Hi, our parcel-hub customers can't find people to lift parcels out of bins all shift, so I want a floor-mounted six-axis arm with a suction tool for picking them. It should carry 12 kg at its flange and reach 1,440 mm from the swivel axis to the wrist centre. Parcels run to 4.7 kg, with the centre up to 120 mm beyond the suction lip, and get tipped up to 45° from hanging for the label reader. Customers also bolt up to 10 kg of their own kit on near the elbow. From base to flange I need 220, 200, 220, 410, 410 and 610°/s. The last three axes must take 22, 22 and 9.8 N m of load. It should swivel ±170° and have at least 200° at the elbow.

The halls are dusty, so IP54 for the body, and IP67 for the wrist because it gets washed. Hoses mustn't hang round the wrist, where they catch on flaps. If power drops, the arm must hold its pose. It bolts to four M16 anchors on a 260 mm square. Tools fit a 56 mm circle of eight M4 screws with a 62 mm pilot. It runs from our existing cabinet: 200 V drives, 24 V auxiliaries, 1.5 kW in all. Keep it under 165 kg with the tool, so a site's small hoist can place it. The swivel cables wear, so a fitter must be able to change them without taking the arm off its base.

We'll build 1,500 a year. It's a mid-priced product: cost counts, but a stopped line costs the customer more. We're a castings and machining shop, and our boring head stops at 100 mm diameter.

---

**What a full stretch asks of the shoulder and elbow**

The worst static case is the arm level and straight. The shoulder sits 155 mm ahead of the swivel axis. The lower arm is 614 mm long, and the forearm's 640 mm and 200 mm offset make 670.5 mm, so the reach is 155 + 614 + 670.5 = 1,439.5 mm, in round figures 1,440.

The 12 kg at the flange puts 118 N × 1.38 m = 163 N m on the shoulder. I estimate the links at 20, 16, 11.5 and 3.5 kg, at 0.28, 0.71, 1.09 and 1.31 m, which adds 335 N m. That makes about 500 N m. A 0.5 kW motor through a ratio of 129 gives 2.9 × 129 × 0.85 = 318 N m and fails. The 0.9 kW motor gives 5.4 × 129 × 0.85 = 590 N m. The customer's 10 kg adds 98 N × 0.91 m = 89 N m and uses up the rest.

The elbow needs about 185 N m, or 215 with the customer's kit, against 245 rated. A 0.5 kW motor at ratio 126 is enough there, and another turns the swivel.

**An elbow motor at the elbow**

I could keep the elbow's drive down at the shoulder and work the joint through a parallel rod. That takes 8.8 kg off the elbow and saves 8.8 × 9.81 × 0.614 = 53 N m at the shoulder. But a parallelogram locks at its dead centres, so it can't give 200° of travel. With the drive on the joint the elbow swings from −85 to 150°.

All three large joints use cycloidal reducers with their own main bearings, so each joint is one bought unit between two machined faces.

**Keeping the hose out of the parcels**

An air hose strapped outside the wrist would be simple, but it is exactly what catches on flaps. Instead a 50 mm passage runs through the roll axis, the forearm's yoke and the flange. It carries the 10 mm hose and a 4 mm valve lead.

That passage decides where the motors go. Concentric drive shafts from behind the elbow would narrow it or need larger roll bearings, so the bend and twist motors lie across the forearm, above the passage. Their 1.6 kg costs the elbow only 1.6 × 9.81 × 0.46 = 7 N m. A roll motor in line with the forearm would block the hose's entry, so it lies across the rear and drives through spur gears and a hypoid set.

**Three small motors for the wrist**

All three wrist motors are the same 150 W type, 0.48 N m rated and good for 6,000 rpm.

- Roll: 24:32 spur gears and a hypoid set of 60 make 80. The motor turns at 410 / 6 × 80 = 5,470 rpm and gives about 26 N m after losses.
- Bend: a belt turns a flat strain-wave unit of ratio 80, which makes 81 with its outer ring as the output, also for about 26 N m.
- Twist: a belt, spur gears and a hypoid set of 50 give about 14 N m, at 610 / 6 × 50 = 5,080 rpm.

The twist drive crosses the bend axis, so the controller must turn its motor a little whenever the wrist bends.

A keeper on two screws holds the roll pinion's bearings. At the drive's peak of 65 N m I estimate a thrust of 1.6 kN, which loads the keeper's narrow middle, 6.8 mm of metal, with 0.8 kN × 13.1 mm = 10.5 N m. Sheet of 3 mm would see about 1,030 MPa and bend. So the keeper is 5 mm of tempered 42CrMo4, which sees 370 MPa and yields above 650. The gears' maker has yet to confirm the thrust. To make room, the spur wheel's teeth are only 4 mm wide. At the motor's peak they carry 1.67 / 0.012 = 139 N, or about 100 MPa at the root, which case-hardened steel bears easily.

**±170° with cables that wear**

The swivel motor stands on the axis, so cables can't go up the middle. They roll in a loop round the base's pedestal, and the bight moves only half the swivel angle. The loop's radius is (130 − 21) / 2 = 54.5 mm. That is tight for a 16 mm sheathed cable, so the sheath stops there and the loose cores run in a greased spring guard.

The whole harness goes in and out through the base's rear window. Its upper cleats hang on posts screwed from above the deck, and the lower ones stand on a bracket screwed to the pedestal. The swivel joint stays closed. From the turret a 40 mm conduit loops past the shoulder and runs inside the lower arm to the elbow.

**Iron below, aluminium above**

Base and turret are grey iron: stiff and cheap, and their weight doesn't load the shoulder or elbow motors. The castings beyond the shoulder are A356. The lower arm has a channel for the conduit. An open channel is soft in twist, so an 8 mm cast wall closes it to a box over 242 mm.

The main links are hollow. A pressure die can't take the sand cores they need, so at 1,500 a year they are sand cast. Simpler covers and the connector box come from gravity dies. Flat covers are laser cut and need no tooling. Hubs, shafts and the flange are turned.

Several seats exceed our 100 mm boring head, among them the 160 mm reducer spigots and the 126 mm roll bearing. An end mill circles them with a finish pass and a spring pass.

**Stops that must give way in the right place**

Steel posts in rubber sleeves back up the controller's limits on the first three axes. The swivel's dog meets its post about 1.5° past 170°. At peak torque that is 950 / 0.1595 = 6 kN. With a 30 mm lever the 20 mm post sees about 230 MPa, below the 345 MPa yield of S355 at this thickness. In a full-speed overrun the soft post should bend before the castings suffer, and is then replaced. Bent, it must still stop the arm at full stretch with 12 kg and the customer's 10 kg: for links, loads and geared rotor an estimated 0.5 × (41 + 40 + 10) kg m² × 3.84² = 670 J, plus the motor's push. The 20 mm post misses that. It gives way at about 345 × 20³ / 6 / 30 = 15 kN, so 670 J would bend it by 44 mm, more than its lever is long. Still to be worked out are a stronger post, a boss that outlasts it, and a place further out for both and the dog, as the barrel is under 2 mm away. All three must be tested before release. The shoulder's and elbow's posts are of harder 42CrMo4. Whether they or the cast lugs give way in an overrun is still to be worked out.

**Holding the parcel**

An ejector on the tool draws on a flat 80 mm cup. At 0.6 bar over the 76 mm inside the lip it holds 270 N. Ribs out to a 33 mm radius stop the parcel from folding the cup. At 45° a 4.7 kg parcel tips with 32.6 N × 0.12 m = 3.9 N m, about half of the (270 − 33) N × 0.033 m = 7.8 N m that the cup resists.

**Assembly and service**

The turret takes both large reducers on the bench and goes on the base, followed by motors, swivel harness and lower arm. The elbow housing arrives with its reducer and roll drive fitted. The forearm bolts to the roll hub, and two plugged holes let a driver reach the upper screws. The wrist slides between the cheeks, and a trunnion goes in from each side. Belts are tensioned by sliding the motor plates, under one cover per side. For a move the arm hangs on four legs, never on the bracket alone.

**Against the brief**

- 12 kg at 1,440 mm: met, about 500 of 590 N m at the shoulder. The load's centre must stay within 22 / 118 = 186 mm of the bend axis and 9.8 / 118 = 83 mm of the twist axis.
- 10 kg near the elbow: no margin. With both loads at full stretch the shoulder needs about 590 N m, all of its rating. I limit its effective torque to that in the controller, by slower moves and pauses with the arm drawn in. To be tested.
- Parcels of 4.7 kg at 45°: met at rest, to be tested on the move. (4.7 × 0.54 + 2 × 0.23) × 9.81 × 0.71 = 21 N m against 22. Held level, the limit is about 3.3 kg.
- Speeds: met on motor rpm: 4,730, 4,300 and 4,620 against 5,000, 4,500 and 5,000 at the large joints, and at most 5,540 against 6,000 in the wrist. Cycle heating is to be tested.
- Wrist loads of 22, 22 and 9.8 N m: met by the drives' ratings of 26, 26 and 14. The life of the hypoid gears is to be tested.
- Travel: met between the stops, ±170° and 235°. How the cables and the conduit run at both ends is to be tested.
- IP54 and IP67: seals and gaskets are in place at most joints. The connector box would otherwise meet the base metal on metal, so it is bedded in liquid gasket. Still missing are a bush where the 10 mm grease tube passes a 16 mm hole from the foot's open underside, and a lip seal at the wrist's cheek bearing, which has only its own seals. To be tested.
- Hoses clear of the wrist: met. The air hose does loop outside behind the elbow, and the conduit outside the shoulder and beside the elbow. On the tool, the valve lead runs outside the stem for a short way. Between the forearm's cheeks hose and lead cross the bend axis in the open, and their life there is to be tested.
- Holding on power loss: all six motors have brakes. Holding torque is to be tested.
- Anchors and tool face: met, with 18 mm holes on the 260 mm square, and eight M4 on 56 mm with a 62 mm pilot. The M4 threads have only 1 mm of metal on each side, so their tightening torque must be worked out and tried on a sample.
- Cabinet: 200 V and 24 V met. The motors total 2.35 kW, so 1.5 kW holds only as an average, to be tested. I set the controller to slow the cycle when the average nears that. Question to the buyer: may short peaks go above it?
- Under 165 kg: met by estimate. I budgeted 132 kg and the links add up to about 147, which leaves 18 kg for the 2 kg tool and for errors, to be weighed.
- Cable change with the arm in place: met by layout, to be tried by a fitter.
- Few stopped lines: no figures yet. The lives of belts, reducers and swivel cables have to be worked out, and repairs timed.
- Cost: not costed. Castings, machining and bought parts must be priced before release.

One more weak spot is the roundness of the circled seats, to be measured on the first castings. The stronger swivel stop isn't in the model yet: it still has the 20 mm post with its boss and dog in the old place.

design.py (build123d, millimetres) builds the pieces and their assembly, and ends with product, the parts list, where each made piece names the folder of its shop programs. Its other words: bodies: what moves as one, the first standing still; joins: how the copies of a body hold; joints: a tree, each at 0 in the pose drawn; couples: gears, screws, belts and cables; cables: drawn only; order: each copy with the way it comes from, and how far; show: about six seconds of the product at work; stands: false if it is held, hung or bolted down; mounted: what a wall, door or bench holds; yearly: how many are made in a year; spec: the ratings, loads, sizes and flows of such a product; drives: what moves each axis; tools: tool points with their payload. Part 1 of 5:

FILE: design.py
"""Six-axis hollow-wrist arm, 12 kg at 1,440 mm, with a suction tool for parcels."""
import math
from collections import defaultdict, namedtuple
from functools import cache

from build123d import *


def polar(r, angle, centre=(0, 0)):
    return centre[0] + r * math.cos(math.radians(angle)), centre[1] + r * math.sin(math.radians(angle))


def ring(d, count, first=0, centre=(0, 0)):
    """Spots on a bolt circle."""
    return [polar(d / 2, first + 360 * k / count, centre) for k in range(count)]


def corners(u0, u1, v0, v1):
    return [(u0, v0), (u1, v0), (u1, v1), (u0, v1)]


def oblong(u0, u1, v0, v1, r):
    """The outline of a rectangle with round corners."""
    return [(u, v, r) for u, v in corners(u0 + r, u1 - r, v0 + r, v1 - r)]


def turned_by(circles, angle, centre=(0, 0)):
    return [(*polar(v, angle + 90, polar(u, angle, centre)), r) for u, v, r in circles]


# ---- Axes. Each link has its own frame: x forward, y to the motor side, z up, with the lower arm upright and the forearm level.
SHOULDER_X, SHOULDER_Z, ARM_LENGTH, ROLL_Z, FOREARM_LENGTH, FLANGE_X = 155, 450, 614, 200, 640, 100
POSE = {"swivel": -16, "shoulder": -7, "elbow": -24, "roll": 0, "bend": 61, "twist": -15}
RANGE = {"swivel": (-170, 170), "shoulder": (-90, 155), "elbow": (-85, 150), "roll": (-180, 180), "bend": (-135, 135), "twist": (-360, 360)}
PASSAGE_R = 25
DRAFT, STOCK, LEAD = 2, 2.5, 0.5  # degrees; machining stock; lead-in chamfer
EDGE_BREAK = 0.3  # what the chamfer mill or countersink takes off the cut edges that a hand meets
SLIP, EASY = 0.02, 0.1  # play on the radius of a ground pilot, and of a spigot that dowel or screws place
SHEET, PLATE, STOUT = 2, 3, 4
BLUE = "#1d55b0 paint"

# ---- Outer shapes. An outline is a list of circles (u, v, r), anticlockwise, joined by their tangents; a negative r is a hollow.
FOOT, FOOT_H, FOOT_R = 300, 18, 14
BARREL_R, BARREL_H, BASE_WALL = 144, 169, 7
NECK_X, NECK_W, NECK_H = -184, 220, 130
PEDESTAL_R, PEDESTAL_TOP, PEDESTAL_UNDER, BASE_FLOOR = 74, 135, 114, 12
BOX_X, BOX_W, BOX_Z, BOX_WALL = -246, 292, (4, 136), 5

SKIRT_R, SKIRT_Z, DECK_Z, TRAY_Z, TRAY_Y, TURRET_PARTING = 148, 172, 218, (188, 266), -203, 206
TRAY = [(-60, -197, 8), (-60, -100, 8), (0, 0, -99), (-106, 78, 12), (-194, 78, 12), (0, 0, 220), (-125, -185, 20)]
EAR = [(68, -168, 12), (112, -170, 12), (114, -80, 12), (50, -100, 12)]
STOP_DOG, EAR_SPOTS, LEDGE = (159.5, 0), corners(78, 108, -164, 164), oblong(-75, 70, -205, -110, 12)
RING_R, RING_Y = 101, (-80, -25)
# Rows of a lofted limb: place along it, two extents across it, corner radius.
UPRIGHT = [(180, 46, 160, -84, 92, 46), (206, 44, 167, -88, 98, 46), (260, 46, 188, -85, 94, 38), (340, 52, 224, -79, 46, 24), (400, 56, 244, -78, 2, 16), (450, 59, 252, -77, -28, 10)]
CONE = [(128, 210), (142, 210), (141, 232), (134, 250), (92, 345), (80, 345), (122, 246)]

ARM_Y, ARM_COVER_Z = -183, (208, 442)
ARM = [(0, -62, 62, -148, -120, 8), (50, -71, 60, -152, -112, 11), (115, -88, 45, -167, -104, 16), (160, -99, 24, -178, -105, 18), (205, -103, 12, -184.6, -108, 18),
       (300, -103, 9, -185, -110, 18), (400, -101, 12, -185, -109, 18), (445, -97, 15, -184.6, -104, 18), (490, -89, 23, -170, -88, 18), (540, -76, 42, -134, -66, 16),
       (585, -62, 56, -105, -56, 14), (ARM_LENGTH, -58, 58, -100, -54, 12)]
ARM_PARTING = [-132, -132, -133, -141, -146, -147, -146, -142, -126, -93, -75, -72]
CHANNEL = [(70, -36, 14, -220, -166, 8), (95, -49, 7, -220, -138, 9), (135, -63, -6, -220, -124, 10), (205, -75, -18, -220, -120, 10), (300, -82, -12, -220, -121, 10), (400, -77, -14, -220, -121, 10),
           (445, -72, -15, -220, -117, 10), (490, -66, -9, -220, -105, 10), (530, -56, 2, -220, -97, 10), (555, -48, 12, -220, -105, 9), (575, -40, 22, -220, -128, 8)]
# A cast wall under the cover closes the channel to a box, through which the conduit is drawn; the cover hides its two core holes
ARM_WALL_Y, ARM_WALL_Z, CORE_HOLES_Z, CORE_HOLE_R = -175, (204, 446), (285, 365), 11
HUB_Y, ELBOW_CUP_R, ELBOW_CUP_Y = (-139, -83), 75, -33

ELBOW_R, ELBOW_Y, ROLL_R, ROLL_X, NECK_SLANT = 84, (-30, 25), 76, (100, 268), 42.5
ELBOW_NECK = [(0, -80, 82, -28, 23, 10), (85, -52, 83, -29, 24, 14), (150, -28, 83, -42, 42, 24), (220, -28, 83, -56, 56, 38), (280, -14, 80, -55, 55, 44)]
JUNCTION_X, JUNCTION_Z, JUNCTION_Y, CAP_Y = (106, 238), (120, 268), -120, -168
CASE_X, CASE_R, CASE_Y = 58, 64, -81

ROOT_X, ROOT_R, CHEEK_Y, YOKE_Y, BELT_FLOOR = -360, 74, 82, 64.5, 69
CHEEK = [(0, 0, 53), (-245, -415, 500), (-322, 62, 22), (-344, 50, 12), (-334, 6, 22), (-228, -412, -400)]
HOSE_WAY = [(-343, -58, 25.5, -55, 55, 36), (-300, -64, 25.5, -56, 56, 34), (-250, -90, 25.5, -57, 57, 22), (-180, -100, 25.5, -57, 57, 18), (-120, -100, 30, -60, 60, 18)]
EAR_R, EAR_Y, WRIST_R, WRIST_X, LUG_CIRCLE = 46, (-37, 26, 53), 62, (44, 87), 132

# ---- Ribs, pads and small holes of the castings
BARREL_ROOT, BOX_SCREW = BARREL_R + 10, (-228, 53, 135.3)
RING_PAD_ANGLE, WING = 80, [(325, 203, 215, 0, 44, 5), (375, 222, 234, -10, 35, 5)]
HUB_RIBS, HUB_WEB, CUP_BOSSES = (10, -50, -70), [(40, 24, 4), (82, 24, 4), (64, 62, 4), (30, 70, 4)], (95, 160, 320)
TARGET_PAD, TARGET_Y, TARGET_AT = oblong(-62, -24, 114, 162, 6), -103, (-38, 143)
TARGET, TARGET_T, TARGET_SPOTS = oblong(-6, 6, -14, 14, 2), 1.5, ring(16, 2, 90)
NECK_PAD = turned_by([(108, -50, 8), (124, -50, 8)], NECK_SLANT)
CLIP_HOLES = [((145, 43.7, 74), (1, -5, 1)), ((240, 48, 138), (-2, -5, 2))]  # for the user's hose clips: place and direction
SNOUT_HOLES = [(67, side) for side in (-18, 18)]  # along and across the conduit's snout
BARREL_FLAT, NECK_RIB = (-57, 148), (44, 54, 152)  # angle and height; y from, y to and height
CHEEK_SPOTS, CHEEK_SPOTS_Z = [(-150, y) for y in (-64, 64)], -18

# ---- Threads and screws
PITCH = {3: 0.5, 4: 0.7, 5: 0.8, 6: 1, 8: 1.25, 10: 1.5, 16: 2}
CLEAR = {3: 3.4, 4: 4.5, 5: 5.5, 6: 6.6, 8: 9, 10: 11, 16: 18}
HEAD = {3: 5.5, 4: 7, 5: 8.5, 6: 10, 8: 13, 10: 16, 16: 24}  # ISO 4762
SOCKET = {3: 2.5, 4: 3, 5: 4, 6: 5, 8: 6, 10: 8, 16: 14}
WASHER = {6: (6.4, 12, 1.6), 8: (8.4, 16, 1.6), 10: (10.5, 20, 2)}  # ISO 7089, 300 HV

# ---- Main joints. In a joint's frame z runs from the output to the motor, and the reducer's flange seats at z = 0
Cycloid = namedtuple("Cycloid", "flange thick spigot rear carrier output case_circle case_m case_screw circle m screw grip ratio")
LARGE = Cycloid(flange=190, thick=20, spigot=160, rear=30, carrier=130, output=44, case_circle=175, case_m=8, case_screw=35, circle=90, m=10, screw=30, grip=14, ratio=129)
SMALL = Cycloid(flange=133, thick=16, spigot=113, rear=26, carrier=94, output=36, case_circle=123, case_m=5, case_screw=25, circle=70, m=8, screw=35, grip=22, ratio=126)
Servo = namedtuple("Servo", "square flange pilot nose circle m shaft reach")
SERVO = Servo(square=130, flange=13, pilot=110, nose=8, circle=145, m=8, shaft=19, reach=50)
MINI = Servo(square=40, flange=6, pilot=30, nose=1.5, circle=46, m=4, shaft=8, reach=16.5)
MOTOR_FACE, SHORT_MOTOR, LONG_MOTOR, MINI_LENGTH, MINI_SHOULDER = 55, 145, 190, 100, 7
CASE_SCREWS, CARRIER_SCREWS, CARRIER_PILOT, INPUT_END = 16, 12, 7, -22
DOWEL_IN, DOWEL_OUT = 8, 4  # each pilot is 2.5 to 3 home before its dowel lands, so that a link is centred first and then turned until the pin drops in
DOWEL_PLAY, DOWEL_RUN = 0.03, 0.5  # across a dowel, and each way along its slot
SWIVEL_MOTOR_Z, SHOULDER = SKIRT_Z + MOTOR_FACE, (SHOULDER_X, SHOULDER_Z)
SERVO_SPOTS, MINI_SPOTS = ring(SERVO.circle, 4, 45), ring(MINI.circle, 2, 45)
RING_LEAD, RING_LEAD_ANGLE = 1.7, 30  # the cone that leads a motor's O-ring into its bore

# ---- Stops. At shoulder and elbow a post of 42CrMo4 bears the drive's peak torque; it stands in a bored socket, and its sunk screw only keeps it there
STOP_R, STOP_OUT, STOP_IN, STOP_HEAD, STOP_GROOVE, PAD_R, OVERRUN = 10, 23, 24, 15, (9.2, 16, 20), 13.5, 1.5
SHOULDER_STOP, ELBOW_STOP = (120, 245), (106, 250)  # radius and angle
SWIVEL_PAD, SHOULDER_PAD, ELBOW_PAD = (-STOP_DOG[0], 0), polar(*SHOULDER_STOP, SHOULDER), polar(*ELBOW_STOP, (0, ARM_LENGTH))
SWIVEL_PAD_Z, SHOULDER_PAD_Y = 146, -82
POST_SEAT, POST_IN, POST_BOSS, POST_SCREW_Z = 132, 40, (32, 86), 106  # the boss: half its width, and its underside
DOG_OUT, DOG_IN, DOG_HEAD, DOG_WALL = 16, 34, 5, 15

# ---- Harness: diameters over the sheath
POWER_LINE, ENCODER_LINE, USER_LINE, HOSE, GUARD = 16, 11, 8, 10, 2  # round the pedestal the sheath is left off: the cores, 2.6 at most, lie loose in a spring guard
LONG_LEAD, SHORT_LEAD, WRIST_LEAD, ENCODER_LEAD, VALVE_LEAD = 10, 8, 6.5, 5, 4
CONDUIT, CONDUIT_THREAD, CONDUIT_BORE = 40, (36, 1.5), 31
# The glands come in two halves that close round leads with their plugs on. Plugs of 9 x 14 pass the M25 hole and those of 16 x 16 the M32, beside the leads that are in already.
Gland = namedtuple("Gland", "m pitch flats")
ROLL_GLAND, ELBOW_GLAND = Gland(25, 1.5, 29), Gland(32, 1.5, 36)
ELBOW_LEADS, ROLL_LEADS = [(SHORT_LEAD, (-2.7, 0)), (ENCODER_LEAD, (4.5, 0))], [(WRIST_LEAD, (-2, 2.8)), (ENCODER_LEAD, (-2, -3.6)), (VALVE_LEAD, (3.5, 0))]  # diameter and place in a gland
# The swivel harness takes its four cleats on the bench, and goes in or out through the base's rear window with axis 1 shut. The upper cleats hang on posts that are
# screwed from above the deck; the lower ones stand on a bracket that is screwed to the pedestal through the window.
CLEAT_R, CLEAT_HOLES, CLEAT_H, CLEAT_POST, CLEAT_POST_FLATS, BIGHT_ANGLE = 114.5, (-13.5, 10.5), 22, 50, 13, 43
HANGER_ANGLE, HANGER_Z = 138, 191
HANGER_SPOTS = [polar(CLEAT_R, side * HANGER_ANGLE) for side in (1, -1)]
SHELF_ANGLE, SHELF_X, SHELF_Z, SHELF_LEG, SHELF_SPOTS = 150, -88, 18, (26, 52), [(-16, 42), (16, 42)]  # the bracket's leg: half its width, and its top
SHELF_BEND_X = SHELF_X - 2 * STOUT
SHELF_SIDE = [(SHELF_BEND_X, 32), (-84, 40), (-78, 54), (-110, 72), (-122, 56)]

# ---- Base panel
ANCHORS, LOCATORS = corners(-130, 130, -130, 130), [(132, -100), (132, 100)]
NECK_WINDOW = [(-74, 28, 14), (48, 28, 14), (74, 62, 14), (74, 100, 14), (-74, 100, 14)]
BASE_EARTH, PANEL_EARTH, GREASE_OUTLET, DRAIN_Z = (78, 32), (79, 20), (4, 70), 70
BOX_WINDOW, NECK_SPOTS = oblong(-88, 88, 24, 116, 14), corners(-99, 99, 28, 106)
PANEL_SPOTS = [(y, BOX_Z[0] + 6) for y in (-138, -46, 46, 138)] + [(y, BOX_Z[1] - 6) for y in (138, 46, -46, -138)]
GASKET_T, GASKET_GAP, GASKET_HOLE = 1, 0.8, 4.2
PANEL_X = BOX_X - GASKET_GAP - STOUT
LID_X = PANEL_X - GASKET_GAP
POWER_SOCKET, ENCODER_SOCKET, USER_SOCKET, AIR_INLET = (52, 70, 83), (106, 70, 70), (4, 38), (4, 100)  # y, z and the pitch of the screws
PANEL, HATCH, HATCH_OPENING, HATCH_LID = oblong(-BOX_W / 2, BOX_W / 2, *BOX_Z, 8), (-76, 70), oblong(-43, 43, -39, 39, 3), oblong(-55, 55, -49, 49, 6)
HATCH_SPOTS, BOARD_SPOTS, PACK_SPOTS = corners(-49, 49, -43, 43), corners(-36, 36, -14, 14), [(-34, 0), (34, 0)]
BOARD_SIZE, BOARD_UP, PACK_UP, SPACER = (80, 36, 1.6), 18, -20, 8

# ---- Turret tray, arm cover and elbow box
TRAY_ROOM = [(-66, -188, 7), (-66, -100, 7), (0, 0, -106), (-109, 75, 8), (-191, 75, 8), (0, 0, 212), (-123, -182, 14)]
TRAY_FLOOR, TRAY_BLOCK, GROMMET, TRAY_GLAND = TRAY_Z[0] + 8, (-184, 0), (-172, 57), (-52, -177, 232)
TURRET_LEADS = [(SHORT_LEAD, (7.5, 1)), (ENCODER_LEAD, (0, -7)), (LONG_LEAD, (-1.5, 7)), (ENCODER_LEAD, (-8, -2))]  # diameter and place in the grommet
LID_SPOTS = [(-62, -194), (-134, -189), (-196, -76), (-195, 80), (-106, 80), (-98, -48)]
HARNESS_SLOT = [(*polar(123, 166), 13), (0, 0, 135.5), (*polar(123, 194), 13), (0, 0, -109.5)]
SIDE_PLATE = [(-137, 261, 6), (-128, 216, 12), (-100, 197, 12), (36, 207, 20), (80, 256, 10), (34, 268, 16), (-30, 297, -30)]
SIDE_SPOTS = [(-122, 246), (-62, 250), (-62, 204), (-10, 199), (40, 199)]
BRACKET_SPOTS, BRACKET_Y, BRACKET_T, BRACKET_BEND, BRACKET_FOOT = [(-78, -130), (-78, -150)], -86, 12, 21, (-100, -54, -166)
BRACKET_LEG, BRACKET_EYE = [(-54, 301), (-54, 340), (24, 390), (24, 442), (-100, 366), (-100, 301)], (2, 403, 20)
# The arm is hoisted on four legs, never by one: from the bracket's eye, and from eyebolts that are fitted for the move in this thread and in the front hole of each ear.
# It travels with the shoulder at -30, the elbow at -80 and the tool off, which puts its centre of mass midway between the four legs
HOIST_THREAD = (*polar(120, 120), 232)
ARM_HOLLOWS, RIB_Y, ARM_MIDDLE = [(-48, 262), (-44, 438)], -128, -46
ARM_STEPS, CLIP_SPOTS = [(182, 200), (226, 298), (402, 484)], [(-45, 191), (-41, 472)]  # the channel's floor rises under the clips and over the hollows
ARM_COVER = [(-87, ARM_COVER_Z[0] + 6, 6), (-5, ARM_COVER_Z[0] + 6, 6), (-3, ARM_COVER_Z[1] - 6, 6), (-83, ARM_COVER_Z[1] - 6, 6)]
ARM_SPOTS = [(-87, 256), (-6, 256), (-86.5, 345), (-6, 345), (-83, 434), (-3, 434)]
BAND_Z, BAND_W = 209, 40
USER_SPOTS = [(-71, 336), (-84, 327), (-74, 315), (-73, 297), (-84, 288), (-10, 327), (-22, 315), (-22, 297), (-10, 288), (-15, 226), (-66, 394)]
LOAD_PADS, LOAD_PAD_Z = (148, 222), 277
JUNCTION_ROOM = oblong(JUNCTION_X[0] + 7, JUNCTION_X[1] - 7, JUNCTION_Z[0] + 7, JUNCTION_Z[1] - 7, 48)
CAP_LAND = 6.5  # the least width of metal on metal all round the cap's joint
SNOUT_SPOTS = [(JUNCTION_X[0] + CAP_LAND, 182), (159, JUNCTION_Z[0] + CAP_LAND)]  # a screw on each side of the snout
CAP_SPOTS = corners(JUNCTION_X[0] + 14, JUNCTION_X[1] - 14, JUNCTION_Z[0] + 14, JUNCTION_Z[1] - 14)[1:] + SNOUT_SPOTS
SNOUT_FROM, SNOUT_ANGLE, SNOUT_REACH, SNOUT_Y = (160, 176), 222, 76, -144
Block = namedtuple("Block", "modules pitch m height")
TRAY_PLUGS, CAP_PLUGS = Block(4, 82, 4, 56), Block(6, 116, 5, 24)
CAP_BLOCK, CAP_BLOCK_Y = (182, 194), -85  # on the housing: it is plugged while the cap hangs aside on the conduit
GLAND_ANGLE, GLAND_BEND, GLAND_NECK, CUFF = 45, 34, 8, 14
LEAD_GLAND, NECK_GLAND, NECK_PORTS = (103, -100, 233), (120, 44, 68), (150, 195)
SLIM_PLUGS_X, SLIM_PLUGS_Z = 152, [LEAD_GLAND[2] + z for z in (-9.5, 9.5, 0)]
AIR_OUTLET, AIR_ELBOW_H, AIR_ELBOW_TURN = (88, 42, 94), 16, 6  # on the motor side, so that the tool's hose loops where the lower arm never comes

# ---- Roll drive, x as on the elbow housing and z from the roll axis
Bearing = namedtuple("Bearing", "bore outer width")
ROLL_BEARING, TUBE_BEARING, FLANGE_BEARING = Bearing(110, 126, 8), Bearing(60, 78, 10), Bearing(90, 106, 8)
CHEEK_BEARING, SHAFT_BEARING = Bearing(30, 42, 7), Bearing(8, 16, 5)
# The roll pinion runs in an angular-contact pair, back to back. The twist pinion has one such bearing on each side of its collar, and a needle bearing beyond the mesh.
PINION_BEARING, COLLAR_BEARING, TAIL_BEARING, NOSE_BEARING = Bearing(10, 30, 9), Bearing(15, 28, 7), Bearing(8, 22, 7), Bearing(6, 10, 8)
SHIM, NIP, FLOAT = 0.3, 0.1, 5  # a shim's middle size; the gap that lets a retainer bear on its ring; the tube bearing's end room
# Each hypoid ring has a shim for its backlash, each pinion one for its depth and one that closes the stack.
SHIMS = {"Shim": (13, 16), "Pinion shim": (24, 30), "Collar shim": (24, 28), "Tail shim": (17, 22), "Roll ring shim": (60, 67), "Twist ring shim": (90, 96)}
ROLL_SEAL, FLANGE_SEAL, TUBE_SEAL = Bearing(116, 128, 6), Bearing(100, 110, 4), Bearing(55, 63, 5)
ROLL_BEARING_X, TUBE_BEARING_X, RING_GEAR_X, HUB_FACE, ROOT_PILOT, ROOT_WALL, ROOT_SEAT = 258, 105, 93, 273, 100, -343, -344.5
ROOT_FACE = HUB_FACE - FOREARM_LENGTH
MODULE, PINION_TEETH, IDLER_TEETH, WHEEL_TEETH, BACKLASH, HUB = 1, 24, 43, 32, 0.06, 11
ROLL_RATIO, BEND_RATIO, TWIST_RATIO = 60, 80, 50
ROLL_PINION, ROLL_MESH = (77.5, -36), 115
ROLL_MOTOR = polar(MODULE * (PINION_TEETH + WHEEL_TEETH) / 2, ROLL_MESH, ROLL_PINION)
ROLL_PLATE, ROLL_PLATE_T, ROLL_PLATE_SPOTS, ROLL_PLATE_PINS = oblong(42, 100, -64, 16, 6), 7, corners(49, 93, -57, 9), [(48, -38), (93, -3)]
KEEPER_SPOTS, KEEPER_Y, KEEPER_T = ring(43, 2, 55, ROLL_PINION), CASE_Y + HUB - SHIM + NIP, 5
KEEPER, PINION_SEAT = [circle for spot in KEEPER_SPOTS for circle in ((*ROLL_PINION, 14.4), (*spot, 5))], 2 * (PINION_BEARING.width + SHIM) - NIP
CASE_SPOTS, CASE_PINS = [polar(69.5, a) for a in (10, 70, 130, 255, 315)], [polar(69, a) for a in (100, 287)]
RETAINER_SPOTS, CLAMP_SPOTS, LEAD_WAY_Z = ring(139, 8, 22.5), ring(101, 8, 22.5), 41
LEAD_WAY = [(y, LEAD_WAY_Z, 6.5) for y in (-7, 7)]  # the leads' plugs, 9 x 14, pass it one after the other
ROOT_SPOTS, ROOT_PIN = ring(85, 6), polar(42, 270)
UPPER_ROOT_SPOTS, DRIVER_WAY_X, DRIVER_WAY = ROOT_SPOTS[1:3], -151.5, (16, 1.5)  # plugged holes through which spot facer and driver reach the two upper root screws

# ---- Wrist drives
MOTOR_Z, BELT_PITCH, BELT_WIDTH, PULLEY_TEETH, BELTS = 51, 5, 9, 20, (650, 525)
PULLEY_R = BELT_PITCH * PULLEY_TEETH / 2 / math.pi - 0.57  # HTD 5M
BELT_CENTRES = [(length - BELT_PITCH * PULLEY_TEETH) / 2 for length in BELTS]
BEND_MOTOR, TWIST_MOTOR = ((-math.sqrt(centres ** 2 - MOTOR_Z ** 2), MOTOR_Z) for centres in BELT_CENTRES)
MOTOR_ROOM = [(-334, 35.5, 6), (-164, 35.5, 6), (-164, 66.5, 6), (-240, 59, 21), (-334, 62, 6)]
MOTOR_PLATE, MOTOR_PLATE_SPOTS, MOTOR_PLATE_Y = oblong(-39, 39, -34, 21, 8), corners(-32, 32, -27, 11), 66
PLUG_WINDOW = [(-328, 35.5, 6), (-256, 35.5, 6), (-256, 66, 6), (-315, 66, 6), (-328, 58, 6)]  # under the left side cover
# Each cheek has two windows into the motor room, which carry the prints of its core: side, where the window starts, and its outline.
MOTOR_WINDOWS = [*((way, 0, oblong(x - 26, x + 25, z - 21.5, z + 21.5, 4)) for way, (x, z) in ((-1, BEND_MOTOR), (1, TWIST_MOTOR))), (1, 50, PLUG_WINDOW), (-1, 50, [(-182, MOTOR_Z, 14)])]
WRIST_BLOCK_X, WRIST_BLOCK_Y, WRIST_PLUG, WRIST_PLUGS_Y, WRIST_PLUGS_Z = -288, 67, (22, 14, 9), 65, [36.5 + 9.5 * k for k in range(4)]
WRIST_BLOCK_SPOTS = [(WRIST_BLOCK_X + x, 21) for x in (-6, 6)]
TRUNNION_Y, TRUNNION_D, TRUNNION_END, TRUNNION_SPOTS, PULLEY_Y, GEAR_Y = 70, 50, 55, {"-y": ring(62, 12, 4), "+y": ring(62, 6)}, 73, 42
WAVE_SPOTS, SPLINE_SPOTS, WAVE_FACE = ring(39, 12, 15), ring(80, 8, 22.5), 63
TRAIN_ANGLE = -30
IDLER, TWIST_PINION = (polar(MODULE * (PINION_TEETH + IDLER_TEETH) / 2 * k, TRAIN_ANGLE) for k in (1, 2))
TRAIN_SPOTS, TRAIN_PINS = ([polar(v, TRAIN_ANGLE + 90, polar(u, TRAIN_ANGLE)) for u, v in spots] for spots in ([(59, -19.5), (59, 19.5), (-20, 27), (-20, -27)], [(10, -32), (10, 32)]))
TRAIN_COVER, TRAIN_COVER_T = [(0, 0, 42), (*TWIST_PINION, 23)], 9
RING_SPOTS, RING_SEAT = ring(62.5, 8), -28
# The twist pinion crosses the ring's tooth band twice. It meshes 2.8 deep on the gear side; on the far side its necked shank passes 0.6 clear of the ring's tips.
TWIST_TIP_R, TWIST_NECK_R, TWIST_TEETH_Y, ROOT_CLEARANCE, PINION_WAY = 7.4, 4, 10, 0.35, 15.5
COLLAR_Y, COLLAR_T, TWIST_HUB, NOSE_Y, NARROW = 45, 1.5, 6, -32, 4  # NARROW: where the teeth start on a gear that overlaps a bearing
TAIL_Y = COLLAR_Y + COLLAR_T + TWIST_HUB
TAIL_SEAT = TAIL_Y + TAIL_BEARING.width + SHIM - EAR_Y[2]

# ---- Forearm covers, wrist and flange
COVER_SPOTS = [(-346.5, -6.5), (-262, -9), (-182, -10.5), (-112, -24), (-43, -40), (35, -34), (42, 25), (-25, 53), (-112, 66.5), (-182, 77), (-277, 80.5), (-335.5, 73.5)]
COVER_T = 8
LUG_SPOTS = ring(LUG_CIRCLE, 4, 45)
WRIST_RING = [circle for spot in LUG_SPOTS for circle in ((0, 0, WRIST_R), (*spot, 7))]
BEND_EAR = [(0, 0, EAR_R), (62, -28, 12), (62, 28, 12)]
GEAR_EAR = [(0, 0, EAR_R), (*TWIST_PINION, 24), (62, 22, 14)]
RETAINER_T = 8
TOOL_SPOTS, TOOL_PIN, TOOL_PILOT = ring(56, 8, 22.5), (0, 28), 62
MARK_D, MARK_DEPTH, ROLL_MARK = 2.5, 2, 215

# ---- Suction tool, from the flange face
ADAPTER_Z, STEM_Z, EJECTOR_Z, BLOCK_Z, HOLDER_Z = 12, 84, 186, 214, 298
BLOCK, BAR, BAR_T, BAR_SPOTS = oblong(-20, 20, -45, 85, 8), oblong(-14, 14, -205, 250, 6), 6, [(0, -30), (0, 65)]
CUP_R, CUP_PLATE_R, CUP_PLATE_Z, CUP_H = 40, 33, (11, 15), 26
VALVE_SOCKET, HOLDER_THREAD = (-34, 0, 14), (12, 1)
STEM_R, STEM_T, STEM_PILOT, STEM_SPOTS = 46, 6, 30, ring(81, 4, 45)  # four screws free the whole tool, and a pin clocks it again


# ---- Sketches and lofts
def point(axis, u, v, w):
    """The point at w along an axis and (u, v) across it."""
    return {"x": (w, u, v), "y": (u, w, v), "z": (u, v, w)}[axis]


def sign(side):
    return 1 if side[0] == "+" else -1


def facing(side, level, u=0, v=0):
    """The plane at that level which looks toward a side such as "-y"."""
    return Plane(origin=point(side[1], u, v, level), x_dir=point(side[1], 1, 0, 0), z_dir=point(side[1], 0, 0, sign(side)))


def contour(circles, grow=0):
    """The face inside an outline of circles, grown all round."""
    circles = [(u, v, r + grow) for u, v, r in circles]
    if len(circles) == 1:
        return Face(Wire.make_circle(circles[0][2], Plane(origin=(*circles[0][:2], 0))))
    normals = [math.degrees(math.atan2(b[1] - a[1], b[0] - a[0]) - math.acos((a[2] - b[2]) / math.dist(a[:2], b[:2]))) for a, b in zip(circles, circles[1:] + circles[:1])]
    edges = []
    for k, (u, v, r) in enumerate(circles):
        come, go, after = normals[k - 1], normals[k], circles[(k + 1) % len(circles)]
        sweep = (go - come) % 360 if r > 0 else -((come - go) % 360)
        if r:
            edges.append(Edge.make_three_point_arc(*(polar(r, come + sweep * t, (u, v)) for t in (0, 0.5, 1))))
        edges.append(Edge.make_line(polar(r, go, (u, v)), polar(after[2], go, after[:2])))
    return Face(Wire(edges))


def prism(axis, circles, start, end, edge=0, draft=DRAFT, grow=0):
    """An outline drawn along an axis; it narrows from start to end by the draft, and its last edge is rounded."""
    side, length = ("+" if end > start else "-") + axis, abs(end - start)
    if side in ("-x", "+y", "-z"):
        circles = [(u, -v, r) for u, v, r in reversed(circles)]
    with BuildPart() as part:
        if draft:
            loft([contour(circles, grow), Pos(0, 0, length) * contour(circles, grow - length * math.tan(math.radians(draft)))], ruled=True)
        else:
            extrude(contour(circles, grow), amount=length, dir=(0, 0, 1))
        if edge:
            fillet(part.faces().sort_by(Axis.Z)[-1].edges(), edge)
    return part.solid().moved(facing(side, start).location)


def drafted(axis, circles, low, parting, high, edge=0, grow=0):
    """A prism that narrows both ways from a parting."""
    return prism(axis, circles, parting, low, edge, grow=grow) + prism(axis, circles, parting, high, edge, grow=grow)


def chamfered(profile):
    """The corners (r, z) of a turned profile; a third number is a chamfer."""
    out = []
    for k, (r, z, *size) in enumerate(profile):
        if size and size[0] > 0:
            for other in (profile[k - 1], profile[(k + 1) % len(profile)]):
                t = size[0] / math.dist((r, z), other[:2])
                out.append((r + (other[0] - r) * t, z + (other[1] - z) * t))
        else:
            out.append((r, z))
    return out


def half_section(profile, axis="z", at=(0, 0)):
    """The face that is revolved about an axis through at; a negative third number rounds its corner."""
    spot = lambda r, w: Vector(point(axis, at[0] + r, at[1], w))
    face = Face(Wire.make_polygon([spot(r, w) for r, w in chamfered(profile)]))
    for r, w, *size in profile:
        if size and size[0] < 0:
            face = face.fillet_2d(-size[0], [face.vertices().sort_by_distance(spot(r, w))[0]])
    return face


def spun(profile, axis="z", at=(0, 0)):
    """A solid of revolution."""
    return Solid.revolve(half_section(profile, axis, at), 360, Axis(point(axis, *at, 0), point(axis, 0, 0, 1)))


def rod(axis, at, r, start, end):
    return Solid.make_cylinder(r, abs(end - start), facing("+" + axis, min(start, end), *at))


def eased(rows, count=28):
    """Rows at even steps on curves through the given ones, which never overshoot them."""
    rates = [[(q - p) / (b[0] - a[0]) for p, q in zip(a, b)] for a, b in zip(rows, rows[1:])]
    slopes = [rates[0], *([2 * p * q / (p + q) if p * q > 0 else 0 for p, q in zip(a, b)] for a, b in zip(rates, rates[1:])), rates[-1]]
    out = []
    for i in range(count):
        s = rows[0][0] + (rows[-1][0] - rows[0][0]) * i / (count - 1)
        k = max(n for n in range(len(rows) - 1) if rows[n][0] <= s + 1e-9)
        h = rows[k + 1][0] - rows[k][0]
        t = (s - rows[k][0]) / h
        out.append([(1 + 2 * t) * (1 - t) ** 2 * a + t * (1 - t) ** 2 * h * p + t * t * (3 - 2 * t) * b + t * t * (t - 1) * h * q for a, b, p, q in zip(rows[k], rows[k + 1], slopes[k], slopes[k + 1])])
    return out


def limb_section(z, x0, x1, y0, y1, r, parting=None):
    """A rounded section across z; with a parting, its sides lean in from that y by the draft."""
    if parting is None:
        return Pos(0, 0, z) * contour(oblong(x0, x1, y0, y1, r))
    low, high = (r + math.tan(math.radians(DRAFT)) * abs(y - parting) for y in (y0 + r, y1 - r))
    return Pos(0, 0, z) * contour([(x0 + low, y0 + r, r), (x1 - low, y0 + r, r), (x1, parting, 0), (x1 - high, y1 - r, r), (x0 + high, y1 - r, r), (x0, parting, 0)])


def limb(rows, partings=None, count=28):
    """A smooth solid along z through rows."""
    rows = [(*row, y) for row, y in zip(rows, partings)] if partings else rows
    return Solid.make_loft([limb_section(*row).outer_wire() for row in eased(rows, count)])


def stop_lug(r, angle, way):
    """A buttressed lug whose face meets a pad squarely, when that stands at r and this angle; way is the side of the pad that it lies on."""
    circles = [(r + u, way * (PAD_R + 5 + v), 5) for u, v in ((-30, 0), (3, 0), (0, 12), (-44, 36))]
    return turned_by(circles[::way], angle + way * OVERRUN)


# ---- Castings: each has a skin, the rooms that its cores leave, and stock on the faces that are machined
@cache
def base_skin():
    with BuildPart() as skin:
        add(prism("z", oblong(-FOOT / 2, FOOT / 2, -FOOT / 2, FOOT / 2, FOOT_R), -STOCK, FOOT_H, 3))
        add(spun([(0, -STOCK), (BARREL_ROOT, -STOCK), (BARREL_ROOT - 0.8, FOOT_H + 1, -2), (BARREL_R + 3, FOOT_H + 3, -6), (BARREL_R, BARREL_H + STOCK), (0, BARREL_H + STOCK)]))
        add(prism("z", oblong(NECK_X - 5, -60, -NECK_W / 2 - 2, NECK_W / 2 + 2, 12), -STOCK, NECK_H, 6, 1.4))
        add(prism("z", oblong(NECK_X - 2.5, 16 - BARREL_R, -POST_BOSS[0], POST_BOSS[0], 8), NECK_H - 8, POST_SEAT + 2))
        add([prism("z", oblong(NECK_X + 2, 22 - BARREL_R, *sorted(side * y for y in NECK_RIB[:2]), 4), NECK_H - 2, NECK_RIB[2], 2) for side in (1, -1)])
        add(prism("z", turned_by(oblong(BARREL_R - 1.2, BARREL_R + 20, -40, 40, 4), BARREL_FLAT[0]), BARREL_H + 4, BARREL_FLAT[1], draft=1.2), mode=Mode.SUBTRACT)
    return skin.part


@cache
def base_rooms():
    """The chamber in which the harness rolls, its way to the connector box, and the hollow under the pedestal"""
    inner = BARREL_R - BASE_WALL
    with BuildPart() as chamber:
        add(spun([(PEDESTAL_R + 6, BASE_FLOOR, -6), (inner + 3, BASE_FLOOR, -6), (inner, BARREL_H + STOCK), (inner - 2, BARREL_H + 40), (0, BARREL_H + 40), (0, PEDESTAL_TOP + STOCK), (PEDESTAL_R, PEDESTAL_TOP + STOCK)]))
        add(prism("x", NECK_WINDOW, NECK_X - 40, -98, 0, 0))
        add(prism("z", oblong(NECK_X - 5, -inner, -POST_BOSS[0], POST_BOSS[0], 8), NECK_H, POST_BOSS[1], 5), mode=Mode.SUBTRACT)
        add([prism("x", [(*at, 9)], -PEDESTAL_R + 2, SHELF_X - 2, 1) for at in SHELF_SPOTS], mode=Mode.SUBTRACT)
    return chamber.part, spun([(0, -40), (PEDESTAL_R - 4, -40), (PEDESTAL_R - 2, -STOCK), (PEDESTAL_R - 8, PEDESTAL_UNDER - STOCK, -6), (0, PEDESTAL_UNDER - STOCK)])


@cache
def connector_box_skin():
    return prism("x", PANEL, BOX_X - STOCK, NECK_X + 1.2, 4)


@cache
def connector_box_rooms():
    with BuildPart() as room:
        add(prism("x", BOX_ROOM, BOX_X - STOCK, NECK_X - 6, 2))
        add(prism("x", BOX_WINDOW, NECK_X - 7, NECK_X + 1.2))
    return (room.part,)


def scalloped(u0, u1, v0, v1, spots, boss=5, r=6):
    """The outline of a room whose long walls have a boss at each spot, the first and last of them in the corners."""
    out = []
    for way, row in ((1, spots[:len(spots) // 2]), (-1, spots[len(spots) // 2:])):
        wall, first, last = (v0 + r, u0 + r, u1 - r) if way > 0 else (v1 - r, u1 - r, u0 + r)
        step = way * (boss + r)
        out.append((first, row[0][1] + step, r))
        for k, (u, v) in enumerate(row):
            out += [(u - step, wall, r)] * (k > 0) + [(u, v, -boss)] + [(u + step, wall, r)] * (k < len(row) - 1)
        out.append((last, row[-1][1] + step, r))
    return out


BOX_ROOM = scalloped(-BOX_W / 2 + BOX_WALL, BOX_W / 2 - BOX_WALL, BOX_Z[0] + BOX_WALL, BOX_Z[1] - BOX_WALL, PANEL_SPOTS)


def motor_pad(r=86):
    """The swivel motor's pad is cast with a chamfer, of which 1 is left when it is faced"""
    return spun([(0, DECK_Z - 2), (r + 4, DECK_Z - 2), (r + 1, SWIVEL_MOTOR_Z - 1), (r - STOCK, SWIVEL_MOTOR_Z + STOCK), (0, SWIVEL_MOTOR_Z + STOCK)])


def skirt():
    return spun([(0, SKIRT_Z - STOCK), (SKIRT_R - 1.5, SKIRT_Z - STOCK), (SKIRT_R, TURRET_PARTING), (SKIRT_R - 0.5, DECK_Z, -8), (0, DECK_Z)])


@cache
def turret_skin():
    shoulder = (SHOULDER_X, SHOULDER_Z)
    with BuildPart() as skin:
        add(limb(UPRIGHT, count=16))
        add(limb(WING, count=2))
        add(rod("y", shoulder, RING_R - 9, RING_Y[1], 120), mode=Mode.SUBTRACT)
        add(spun([(0, RING_Y[0] - STOCK), (RING_R, RING_Y[0] - STOCK, -5), (RING_R, RING_Y[1] + STOCK, -8), (0, RING_Y[1] + STOCK)], "y", shoulder))
        add(spun([(r, z, -18) if 215 < z < 300 else (r, z) for r, z in CONE]) & prism("y", [(-40, 200, 6), (140, 200, 6), (140, 360, 6), (40, 360, 6), (-22, 268, 22)], -66, -160, 0, 0))
        add(skirt())
        add(motor_pad())
        add(prism("z", TRAY, TURRET_PARTING, TRAY_Z[0], 6) + prism("z", TRAY, TURRET_PARTING, TRAY_Z[1] + STOCK))
        for ear in (EAR, [(u, -v, r) for u, v, r in reversed(EAR)]):
            add(prism("z", ear, TURRET_PARTING, DECK_Z + 5, 4))
        add(drafted("z", oblong(130, STOP_DOG[0] + STOP_R + DOG_WALL + 1, -32, 32, 14), SKIRT_Z - 2, TURRET_PARTING, DECK_Z - 1, 1.5))
        add(prism("z", [(*HOIST_THREAD[:2], 15)], DECK_Z - 2, HOIST_THREAD[2], 2))
        add(prism("z", LEDGE, TURRET_PARTING, 190, 3))
        add(prism("y", turned_by(oblong(RING_R - 8, RING_R + 4, -10, 10, 3), RING_PAD_ANGLE, shoulder), RING_Y[0] + 3, RING_Y[0] + 25, 1.5))
        add(rod("y", SHOULDER_PAD, 18, RING_Y[0] + 22, SHOULDER_PAD_Y - STOCK))
    return skin.part


@cache
def turret_rooms():
    """The tray, the hollow of the upright round motor 1, the hollow under the deck and the shoulder bore."""
    with BuildPart() as tray:
        add(prism("z", TRAY_ROOM, TRAY_Z[1] + STOCK, TRAY_Z[0] + 8, 3))
        add(skirt(), mode=Mode.SUBTRACT)
        add([prism("z", [(*at, 10.5)], TRAY_Z[0], TRAY_Z[1] + 5) for at in LID_SPOTS], mode=Mode.SUBTRACT)
        add(prism("z", oblong(-94, -50, -162, -106, 14), TRAY_Z[0], TRAY_Z[1] + 5), mode=Mode.SUBTRACT)
    with BuildPart() as well:
        add(limb([(z, 20, x1 - 13, y0 + 15, y1 - 14, r - 10) for z, x0, x1, y0, y1, r in eased(UPRIGHT, 19)[3:11]], count=8))
        add(spun([(0, SWIVEL_MOTOR_Z + STOCK), (94, SWIVEL_MOTOR_Z + STOCK), (90, 300), (78, 350), (72, 380), (72, 410, -4), (0, 410)]))
        add(rod("z", (SERVO.circle / 2, 0), 8.5, 320, 420))
        add(motor_pad(), mode=Mode.SUBTRACT)
    with BuildPart() as under:
        add(spun([(102, SKIRT_Z - STOCK), (139, SKIRT_Z - STOCK), (137, DECK_Z - 13, -6), (104, DECK_Z - 13, -3)]))
        add(prism("z", HARNESS_SLOT, DECK_Z - 20, DECK_Z + 4))
        add([prism("z", turned_by([(CLEAT_R - 16, 0, 12), (CLEAT_R, 0, 12)], side * HANGER_ANGLE), DECK_Z - 12, HANGER_Z - 4) for side in (1, -1)], mode=Mode.SUBTRACT)
    return tray.part, well.part, under.part, cored_bore(LARGE, "z", (0, 0), SKIRT_Z), cored_bore(LARGE, "y", (SHOULDER_X, SHOULDER_Z), RING_Y[0])


def cored_bore(size, axis, at, level):
    """The rough bore for a reducer's spigot and its motor's pilot."""
    wide, narrow, floor = size.spigot / 2 - STOCK, SERVO.pilot / 2 - STOCK, level + size.rear + 3 - STOCK
    return spun([(0, level - STOCK), (wide, level - STOCK), (wide - 1, floor), (narrow, floor), (narrow - 1, level + MOTOR_FACE + STOCK), (0, level + MOTOR_FACE + STOCK)], axis, at)


@cache
def lower_arm_skin():
    with BuildPart() as skin:
        add(limb(ARM, ARM_PARTING, 26))
        for row, y, turn in ((ARM[0], ARM_PARTING[0], 1), (ARM[-1], ARM_PARTING[-1], -1)):
            half = (limb_section(*row, y) & Solid.make_box(200, 400, 2, Plane((0, -300, row[0] - 1)))).faces()[0]
            add(Solid.revolve(half, 180, Axis((0, 0, row[0]), (0, turn, 0))))
        add(spun([(0, HUB_Y[0]), (RING_R - 0.2, HUB_Y[0], -5), (RING_R, ARM_PARTING[0]), (RING_R - 1, HUB_Y[1] + STOCK), (0, HUB_Y[1] + STOCK)], "y"))
        add(spun([(0, -84), (52, -84), (ELBOW_CUP_R + 1.4, ARM_PARTING[-1], -3), (ELBOW_CUP_R, ELBOW_CUP_Y + STOCK), (0, ELBOW_CUP_Y + STOCK)], "y", (0, ARM_LENGTH)))
        add([drafted("y", turned_by(oblong(RING_R - 9, RING_R + 3, -7, 7, 3), angle), HUB_Y[0] + 2, ARM_PARTING[0], HUB_Y[1] - 2, 1.5) for angle in HUB_RIBS])
        add(prism("y", HUB_WEB, HUB_Y[0] + 2, HUB_Y[0] - 4, 2))
        add([prism("y", [(*polar(ELBOW_CUP_R - 8, angle, (0, ARM_LENGTH)), 7)], ARM_PARTING[-1], -90, 3) for angle in CUP_BOSSES])
        add(prism("y", TARGET_PAD, TARGET_Y - 8, TARGET_Y, 1))
        for limit, way in zip(RANGE["shoulder"], (-1, 1)):
            add(drafted("y", stop_lug(SHOULDER_STOP[0], SHOULDER_STOP[1] + limit, way), HUB_Y[0] + 1, ARM_PARTING[0], HUB_Y[1] - 2, 2))
        add(prism("y", turned_by(oblong(52, ELBOW_STOP[0] + 20, -24, 24, 10), ELBOW_STOP[1], (0, ARM_LENGTH)), -92, ELBOW_CUP_Y + STOCK - 0.5, 3))
    return skin.part


@cache
def lower_arm_rooms():
    """The ribbed recess for the conduit, both hub cups and the two round hollows of the inner face."""
    with BuildPart() as recess:
        add(limb(CHANNEL, [-205] * len(CHANNEL), 22))
        add([prism("y", oblong(-110, 20, *span, 6), -80, RIB_Y, 3) for span in ARM_STEPS], mode=Mode.SUBTRACT)
        add(prism("y", oblong(-110, 20, *ARM_WALL_Z, 6), -230, ARM_WALL_Y, 3, grow=1.6), mode=Mode.SUBTRACT)
        add([rod("y", (ARM_MIDDLE, z), CORE_HOLE_R, -220, ARM_WALL_Y + 1) for z in CORE_HOLES_Z])
    cups = [spun([(0, rim + STOCK), (size.flange / 2 - 1.5, rim + STOCK), (size.flange / 2 - 3, level - size.output + CARRIER_PILOT + 2), (0, level - size.output + CARRIER_PILOT + 2)], "y", (0, z))
            for size, level, rim, z in ((LARGE, RING_Y[0], HUB_Y[1], 0), (SMALL, ELBOW_Y[0], ELBOW_CUP_Y, ARM_LENGTH))]
    return recess.part, *cups, *(prism("y", [(*at, 27)], -85, RIB_Y + 8, 4) for at in ARM_HOLLOWS)


@cache
def elbow_housing_skin():
    with BuildPart() as skin:
        add(rod("x", (0, ROLL_Z), ROLL_R, 80, 290) & drafted("y", oblong(*ROLL_X, 110, 290, 6), -80, 0, 80, grow=4.8))
        add(Rot(0, 90 - NECK_SLANT, 0) * limb(ELBOW_NECK, [0] * len(ELBOW_NECK), 16))
        add(drafted("y", [(0, 0, ELBOW_R + 1)], ELBOW_Y[0] - STOCK, 0, ELBOW_Y[1] + STOCK, 6))
        add(prism("y", oblong(*JUNCTION_X, *JUNCTION_Z, 30), 0, JUNCTION_Y - STOCK, grow=4.5))
        add([prism("y", [(x, z, r)], 10, y + STOCK, 2) for (x, y, z), r in ((NECK_GLAND, 23), (AIR_OUTLET, 13))])
        add(prism("y", oblong(LEAD_GLAND[0] - 1, 125, LEAD_GLAND[2] - 19, LEAD_GLAND[2] + 19, 4), 0, JUNCTION_Y + 2, 1, grow=4.2))
        add(prism("y", NECK_PAD, -29, -40, 3))
        for x in LOAD_PADS:
            add(drafted("y", oblong(x - 13, x + 13, ROLL_Z + 40, LOAD_PAD_Z + STOCK + 1, 6), -46, 0, 46, 4))
        add(drafted("y", [(6, 108, 6), (2, 70, 6), (40, 70, 6), (18, 108, 6)], -27, 0, 10, 3))
        add(drafted("y", stop_lug(ELBOW_STOP[0], ELBOW_STOP[1] - RANGE["elbow"][0], 1), -27, 0, 6, 3))
    return skin.part


@cache
def elbow_housing_rooms():
    """One core makes the cable chamber, the junction box and the hollow neck"""
    rear, front = ROLL_X
    with BuildPart() as chamber:
        add(spun([(0, rear - 30), (34, rear - 28), (34, rear + 19), (ROLL_R - 7, rear + 19, -5), (ROLL_R - 7, front - 20, -5), (57, front - 20), (57, front + 30), (0, front + 33)], "x", (0, ROLL_Z)))
        add(prism("y", JUNCTION_ROOM, -20, JUNCTION_Y - 30, grow=3.5) - rod("x", (0, ROLL_Z), TUBE_BEARING.outer / 2 + 8, rear, rear + 19))
        add(Rot(0, 90 - NECK_SLANT, 0) * limb([(s, t0 + 8, t1 - 10, y0 + 8, y1 - 8, r - 7) for s, t0, t1, y0, y1, r in eased(ELBOW_NECK, 15)[5:13]], count=8))
        for way in (-1, 1):
            add(prism("y", [(CAP_BLOCK[0], CAP_BLOCK[1] + way * (CAP_PLUGS.pitch / 2 + out), 6) for out in (0, 16)], CAP_BLOCK_Y + 12, CAP_BLOCK_Y - 2), mode=Mode.SUBTRACT)
        add([prism("y", [(*at, 9)], JUNCTION_Y - 31, JUNCTION_Y + 18, 3, 0) for at in SNOUT_SPOTS], mode=Mode.SUBTRACT)
    return chamber.part, cored_bore(SMALL, "y", (0, 0), ELBOW_Y[0])


def cap_body(wall):
    """The dome of the junction cap with the snout for the conduit; with a wall, the room inside."""
    top, rim = CAP_Y + wall, JUNCTION_Y + STOCK
    with BuildPart() as body:
        add(prism("y", oblong(*JUNCTION_X, *JUNCTION_Z, 48), rim, top, 14 - wall, 17, -4 - wall))
        reach, half = SNOUT_REACH - 3 * wall, 27 - 1.5 * wall
        add(prism("y", turned_by(oblong(0, reach, -half, half, 8), SNOUT_ANGLE, SNOUT_FROM), rim, top - 1, 5 - wall / 2))
    return body.part


@cache
def junction_cap_skin():
    with BuildPart() as skin:
        add(cap_body(0))
        add([prism("y", [(*at, 5.5)], CAP_Y, JUNCTION_Y - 4, grow=1.5) for at in SNOUT_SPOTS], mode=Mode.SUBTRACT)
        add(prism("y", oblong(*JUNCTION_X, *JUNCTION_Z, 30), JUNCTION_Y + STOCK, JUNCTION_Y - 5, 2))
    return skin.part

@cache
def junction_cap_rooms():
    """The snout's hollow ends inside the housing's face; only the conduit's bore goes further."""
    with BuildPart() as room:
        add(cap_body(4))
        add(prism("y", oblong(*JUNCTION_X, *JUNCTION_Z, 30), JUNCTION_Y + STOCK, CAP_Y, grow=-CAP_LAND), mode=Mode.INTERSECT)
        add([prism("y", [(*at, 10)], CAP_Y, JUNCTION_Y + STOCK + 1, grow=1.5) for at in SNOUT_SPOTS], mode=Mode.SUBTRACT)
    return (room.part,)


@cache
def roll_gear_case_skin():
    """In the frame of the roll axis: x as on the elbow housing, z from that axis."""
    rim = ROLL_X[0] + STOCK
    with BuildPart() as skin:
        add(spun([(0, CASE_X - STOCK), (50, CASE_X - STOCK, -6), (CASE_R - 1, 76, -8), (CASE_R, 91, -2), (ROLL_R - 0.4, 91, -2), (ROLL_R, rim), (0, rim)], "x"))
        add(prism("x", oblong(CASE_Y - 4, -37, -66, 18, 8), rim, 41, 4))
    return skin.part


@cache
def roll_gear_case_rooms():
    return (spun([(0, CASE_X - STOCK), (26, CASE_X - STOCK), (27, 71), (41, 71, -3), (42, 85), (53, 85, -2), (53.5, ROLL_X[0] + STOCK), (0, ROLL_X[0] + STOCK)], "x"),)


@cache
def forearm_skin():
    with BuildPart() as skin:
        add(drafted("y", CHEEK, -CHEEK_Y - STOCK, 0, CHEEK_Y + STOCK, grow=3))
        add(spun([(0, ROOT_FACE - 5), (52, ROOT_FACE - 3), (53, ROOT_X - 3.5), (ROOT_R, ROOT_X - STOCK), (ROOT_R, -260), (0, -260)], "x")
            & drafted("y", [(-390, -80, 4), (-358, -78, 4), (-268, 4, 4), (-268, 70, 4), (-390, 90, 4)], -80, 0, 80))
    return skin.part


@cache
def forearm_rooms():
    """The hose way with the yoke's gap, the motor room, and a belt room in each cheek."""
    with BuildPart() as way:
        add(Plane(origin=(0, 0, 0), x_dir=(0, 0, 1), z_dir=(1, 0, 0)) * limb(HOSE_WAY, count=14))
        add(prism("z", [(-102, -YOKE_Y + 48, 48), (80, -YOKE_Y + 6, 6), (80, YOKE_Y - 6, 6), (-102, YOKE_Y - 48, 48)], -104, 110, 0, 0))
        add(rod("x", (0, 0), PASSAGE_R - 2, ROOT_X - 40, -330))
    with BuildPart() as motors:
        add(prism("y", MOTOR_ROOM, -57, 57, 0, 0))
        for way_y, start, window in MOTOR_WINDOWS:
            add(prism("y", window, way_y * start, way_y * (BELT_FLOOR + 1), 0, 0))
    belts = []
    for way_y in (-1, 1):
        with BuildPart() as belt:
            add(prism("y", CHEEK, way_y * (CHEEK_Y + STOCK), way_y * BELT_FLOOR, 2, grow=-4.5))
            add([prism("y", [(*at, 6)], way_y * (BELT_FLOOR - 1), way_y * (CHEEK_Y + 4)) for at in COVER_SPOTS], mode=Mode.SUBTRACT)
            add(prism("y", [(0, 0, 37)], way_y * (BELT_FLOOR - 1), way_y * (TRUNNION_Y + 2)), mode=Mode.SUBTRACT)
        belts.append(belt.part)
    return way.part, motors.part, *belts


@cache
def side_cover_skin():
    return prism("y", CHEEK, 1, -COVER_T, 2.5)


@cache
def side_cover_rooms():
    with BuildPart() as room:
        add(prism("y", CHEEK, 1, -4, 1.5, grow=-4.5))
        add([prism("y", [(*at, 7.5)], -5, 2) for at in COVER_SPOTS], mode=Mode.SUBTRACT)
    return (room.part,)


@cache
def wrist_body_skin():
    rear, front = WRIST_X
    with BuildPart() as skin:
        add(prism("x", WRIST_RING, rear - 6, front + 6, 0, 0))
        add(spun([(0, rear - 4), (42, rear - 2), (76, 64), (76, front + 8), (0, front + 8)], "x"), mode=Mode.INTERSECT)
        add(drafted("y", oblong(0, front + 4.5, -90, 90, 6), -80, 0, 80), mode=Mode.INTERSECT)
        add(prism("y", BEND_EAR, 0, EAR_Y[0] - 2, grow=1.4))
        add(prism("y", GEAR_EAR, 0, EAR_Y[2] + 2, grow=1.9))
    return skin.part


@cache
def wrist_body_rooms():
    with BuildPart() as room:
        add(prism("z", oblong(-75, WRIST_X[0] - 1.5, -EAR_Y[1], EAR_Y[1], 8), -75, 75, 0, 0))
        add(spun([(0, 30), (25, 30), (25, 57), (40, 57, -3), (40, 75), (46, 75, -3), (46, 112), (0, 114)], "x"))
    return (room.part,)


@cache
def casting(skin, rooms):
    """A piece as it leaves the foundry."""
    with BuildPart() as cast:
        add(skin())
        for room in rooms():
            add(room, mode=Mode.SUBTRACT)
    return cast.part


# ---- Machined features. side: where the tool comes from; level: the finished face there; depth: into the metal, or for a face the stock on it.
Cut = namedtuple("Cut", "kind name side level spots d depth pitch", defaults=[0])
Port = namedtuple("Port", "at along m pitch depth")  # a hole that is drilled in a jig: tapped, or plain if it has no pitch


def face(name, side, level, circles, stock=8):
    return Cut("face", name, side, level, circles, 0, stock)


def cavity(name, side, level, circles, depth):
    return Cut("cavity", name, side, level, circles, 0, depth)


def pocket(name, side, level, spots, d, depth):
    return Cut("pocket", name, side, level, spots, d, depth)


def seat(name, side, level, spots, d, depth):
    """A fitting bore with a lead-in, bored to H7 up to 100."""
    # The boring head ends at 100: larger seats are circled by an end mill, with a finish pass and a spring pass
    return Cut("seat", name, side, level, spots, d, depth)


def back_face(name, side, level, spots, d, depth):
    """A face that looks away from the tool, and is reached through a bore."""
    return Cut("back", name, side, level, spots, d, depth)


def lead_in(name, side, level, spots, d):
    return Cut("lead", name, side, level, spots, d, 2.5)


def zero_mark(at, along):
    """One of two drilled marks that stand in line across a joint when it is at zero"""
    return Port(at, along, MARK_D, 0, MARK_DEPTH)


def holes(name, side, level, spots, d, depth):
    return Cut("hole", name, side, level, spots, d, depth)


def sunk(name, side, level, spots, d, stock):
    """Counterbores or spot faces whose floor is at the level."""
    return Cut("sunk", name, side, level, spots, d, stock)


def reamed(name, side, level, spots, d, depth):
    return Cut("ream", name, side, level, spots, d, depth)


def dowel_slot(name, side, level, spot, pivot, d, depth):
    """A slot with a lead-in that points at the pilot or the first dowel, so that its own dowel only clocks the piece"""
    angle = math.degrees(math.atan2(spot[1] - pivot[1], spot[0] - pivot[0]))
    return Cut("slot", name, side, level, ring(2 * DOWEL_RUN, 2, angle, spot), d + DOWEL_PLAY, depth)


def tapped(name, side, level, spots, m, depth, pitch=0):
    return Cut("tap", name, side, level, spots, m, depth, pitch or PITCH[m])


def moved(spots, by):
    return [(u + by[0], v + by[1], *rest) for u, v, *rest in spots]


def core_drill(m, pitch):
    return round(m - pitch + 0.01, 1)


def cutter(kind, d, depth, pitch):
    """The room that one hole takes, with its mouth at z = 0, or its floor if it is sunk."""
    r = d / 2
    if kind == "tap":
        core, end = core_drill(d, pitch) / 2, -depth - 2 * pitch
        return spun([(0, 2), (r, 2), (r, -depth), (core, -depth), (core, end), (0, end - 0.36 * core)])
    if kind == "ream":
        return spun([(0, 0), (r, 0), (r, -depth), (r - 0.1, -depth), (r - 0.1, -depth - 1), (0, -depth - 1 - 0.36 * r)])
    if kind == "plain":
        return spun([(0, 2), (r, 2), (r, -depth), (0, -depth - 0.6 * r)])
    if kind == "lead":
        return spun([(0, 0), (r + LEAD, 0), (r - LEAD, -2 * LEAD), (0, -2 * LEAD)])
    if kind == "back lead":
        flare = depth * math.tan(math.radians(RING_LEAD_ANGLE))
        return spun([(0, 0), (r + flare, 0), (r - flare, 2 * depth), (0, 2 * depth)])
    if kind == "spigot":
        return spun([(r - LEAD, 0), (r, -LEAD), (r, -depth), (pitch, -depth), (pitch, 0)])
    if kind == "seat":
        return spun([(0, 0), (r + LEAD, 0), (r, -LEAD), (r, -depth), (0, -depth)])
    return rod("z", (0, 0), r, 0, depth if kind == "sunk" else -depth)


def machine(cuts, ports=()):
    """Takes the features from the piece that is being built: faces and bores in the order listed, then holes."""
    rounds = defaultdict(list)
    for k, cut in enumerate(cuts):
        if cut.kind in ("face", "cavity"):
            rounds[k].append(prism(cut.side[1], cut.spots, cut.level, cut.level + sign(cut.side) * cut.depth * (1 if cut.kind == "face" else -1), draft=0))
        elif cut.kind == "slot":
            ends, (floor, throat) = [(*end, cut.d / 2) for end in cut.spots], (cut.level - sign(cut.side) * depth for depth in (cut.depth, 2 * LEAD))
            rounds[len(cuts)].append(prism(cut.side[1], ends, cut.level, floor, draft=0))
            rounds[len(cuts) + 1].append(prism(cut.side[1], ends, cut.level, throat, draft=45, grow=LEAD))
        else:
            room = cutter(cut.kind, cut.d, cut.depth, cut.pitch)
            rounds[len(cuts) + (cut.kind == "lead") if cut.kind in ("hole", "tap", "ream", "lead") else k] += [room.moved(facing(cut.side, cut.level, *spot).location) for spot in cut.spots]
    for port in ports:
        rounds[len(cuts)].append(cutter("tap" if port.pitch else "plain", port.m, port.depth, port.pitch).moved(Plane(origin=port.at, z_dir=-Vector(port.along)).location))
    for k in sorted(rounds):
        add(rounds[k], mode=Mode.SUBTRACT, clean=False)


def carrier_pin(size):
    return polar(size.carrier / 2 - 7, 0)


def case_spots(size):
    return ring(size.case_circle, CASE_SCREWS, 180 / CASE_SCREWS)


def carrier_spots(size):
    return ring(size.circle, CARRIER_SCREWS, 180 / CARRIER_SCREWS)


def case_seat(size, side, level, at, r, *lugs):
    """What a housing has for a cycloidal reducer and for its motor's pilot."""
    floor = size.rear + 3
    return [face("reducer face", side, level, [(*at, r), *lugs], 4), seat("reducer spigot", side, level, [at], size.spigot, floor),
            seat("motor pilot", side, level + floor, [at], SERVO.pilot, MOTOR_FACE + 3 - floor), Cut("back lead", "motor pilot", side, level + MOTOR_FACE, [at], SERVO.pilot, RING_LEAD),
            tapped("reducer screws", side, level, moved(case_spots(size), at), size.case_m, size.case_screw - size.thick + 2.5)]


def dowel_hole(name, side, level, spots):
    return [reamed(name, side, level, spots, 6 + DOWEL_PLAY, DOWEL_OUT + 1), lead_in(name, side, level, spots, 6)]
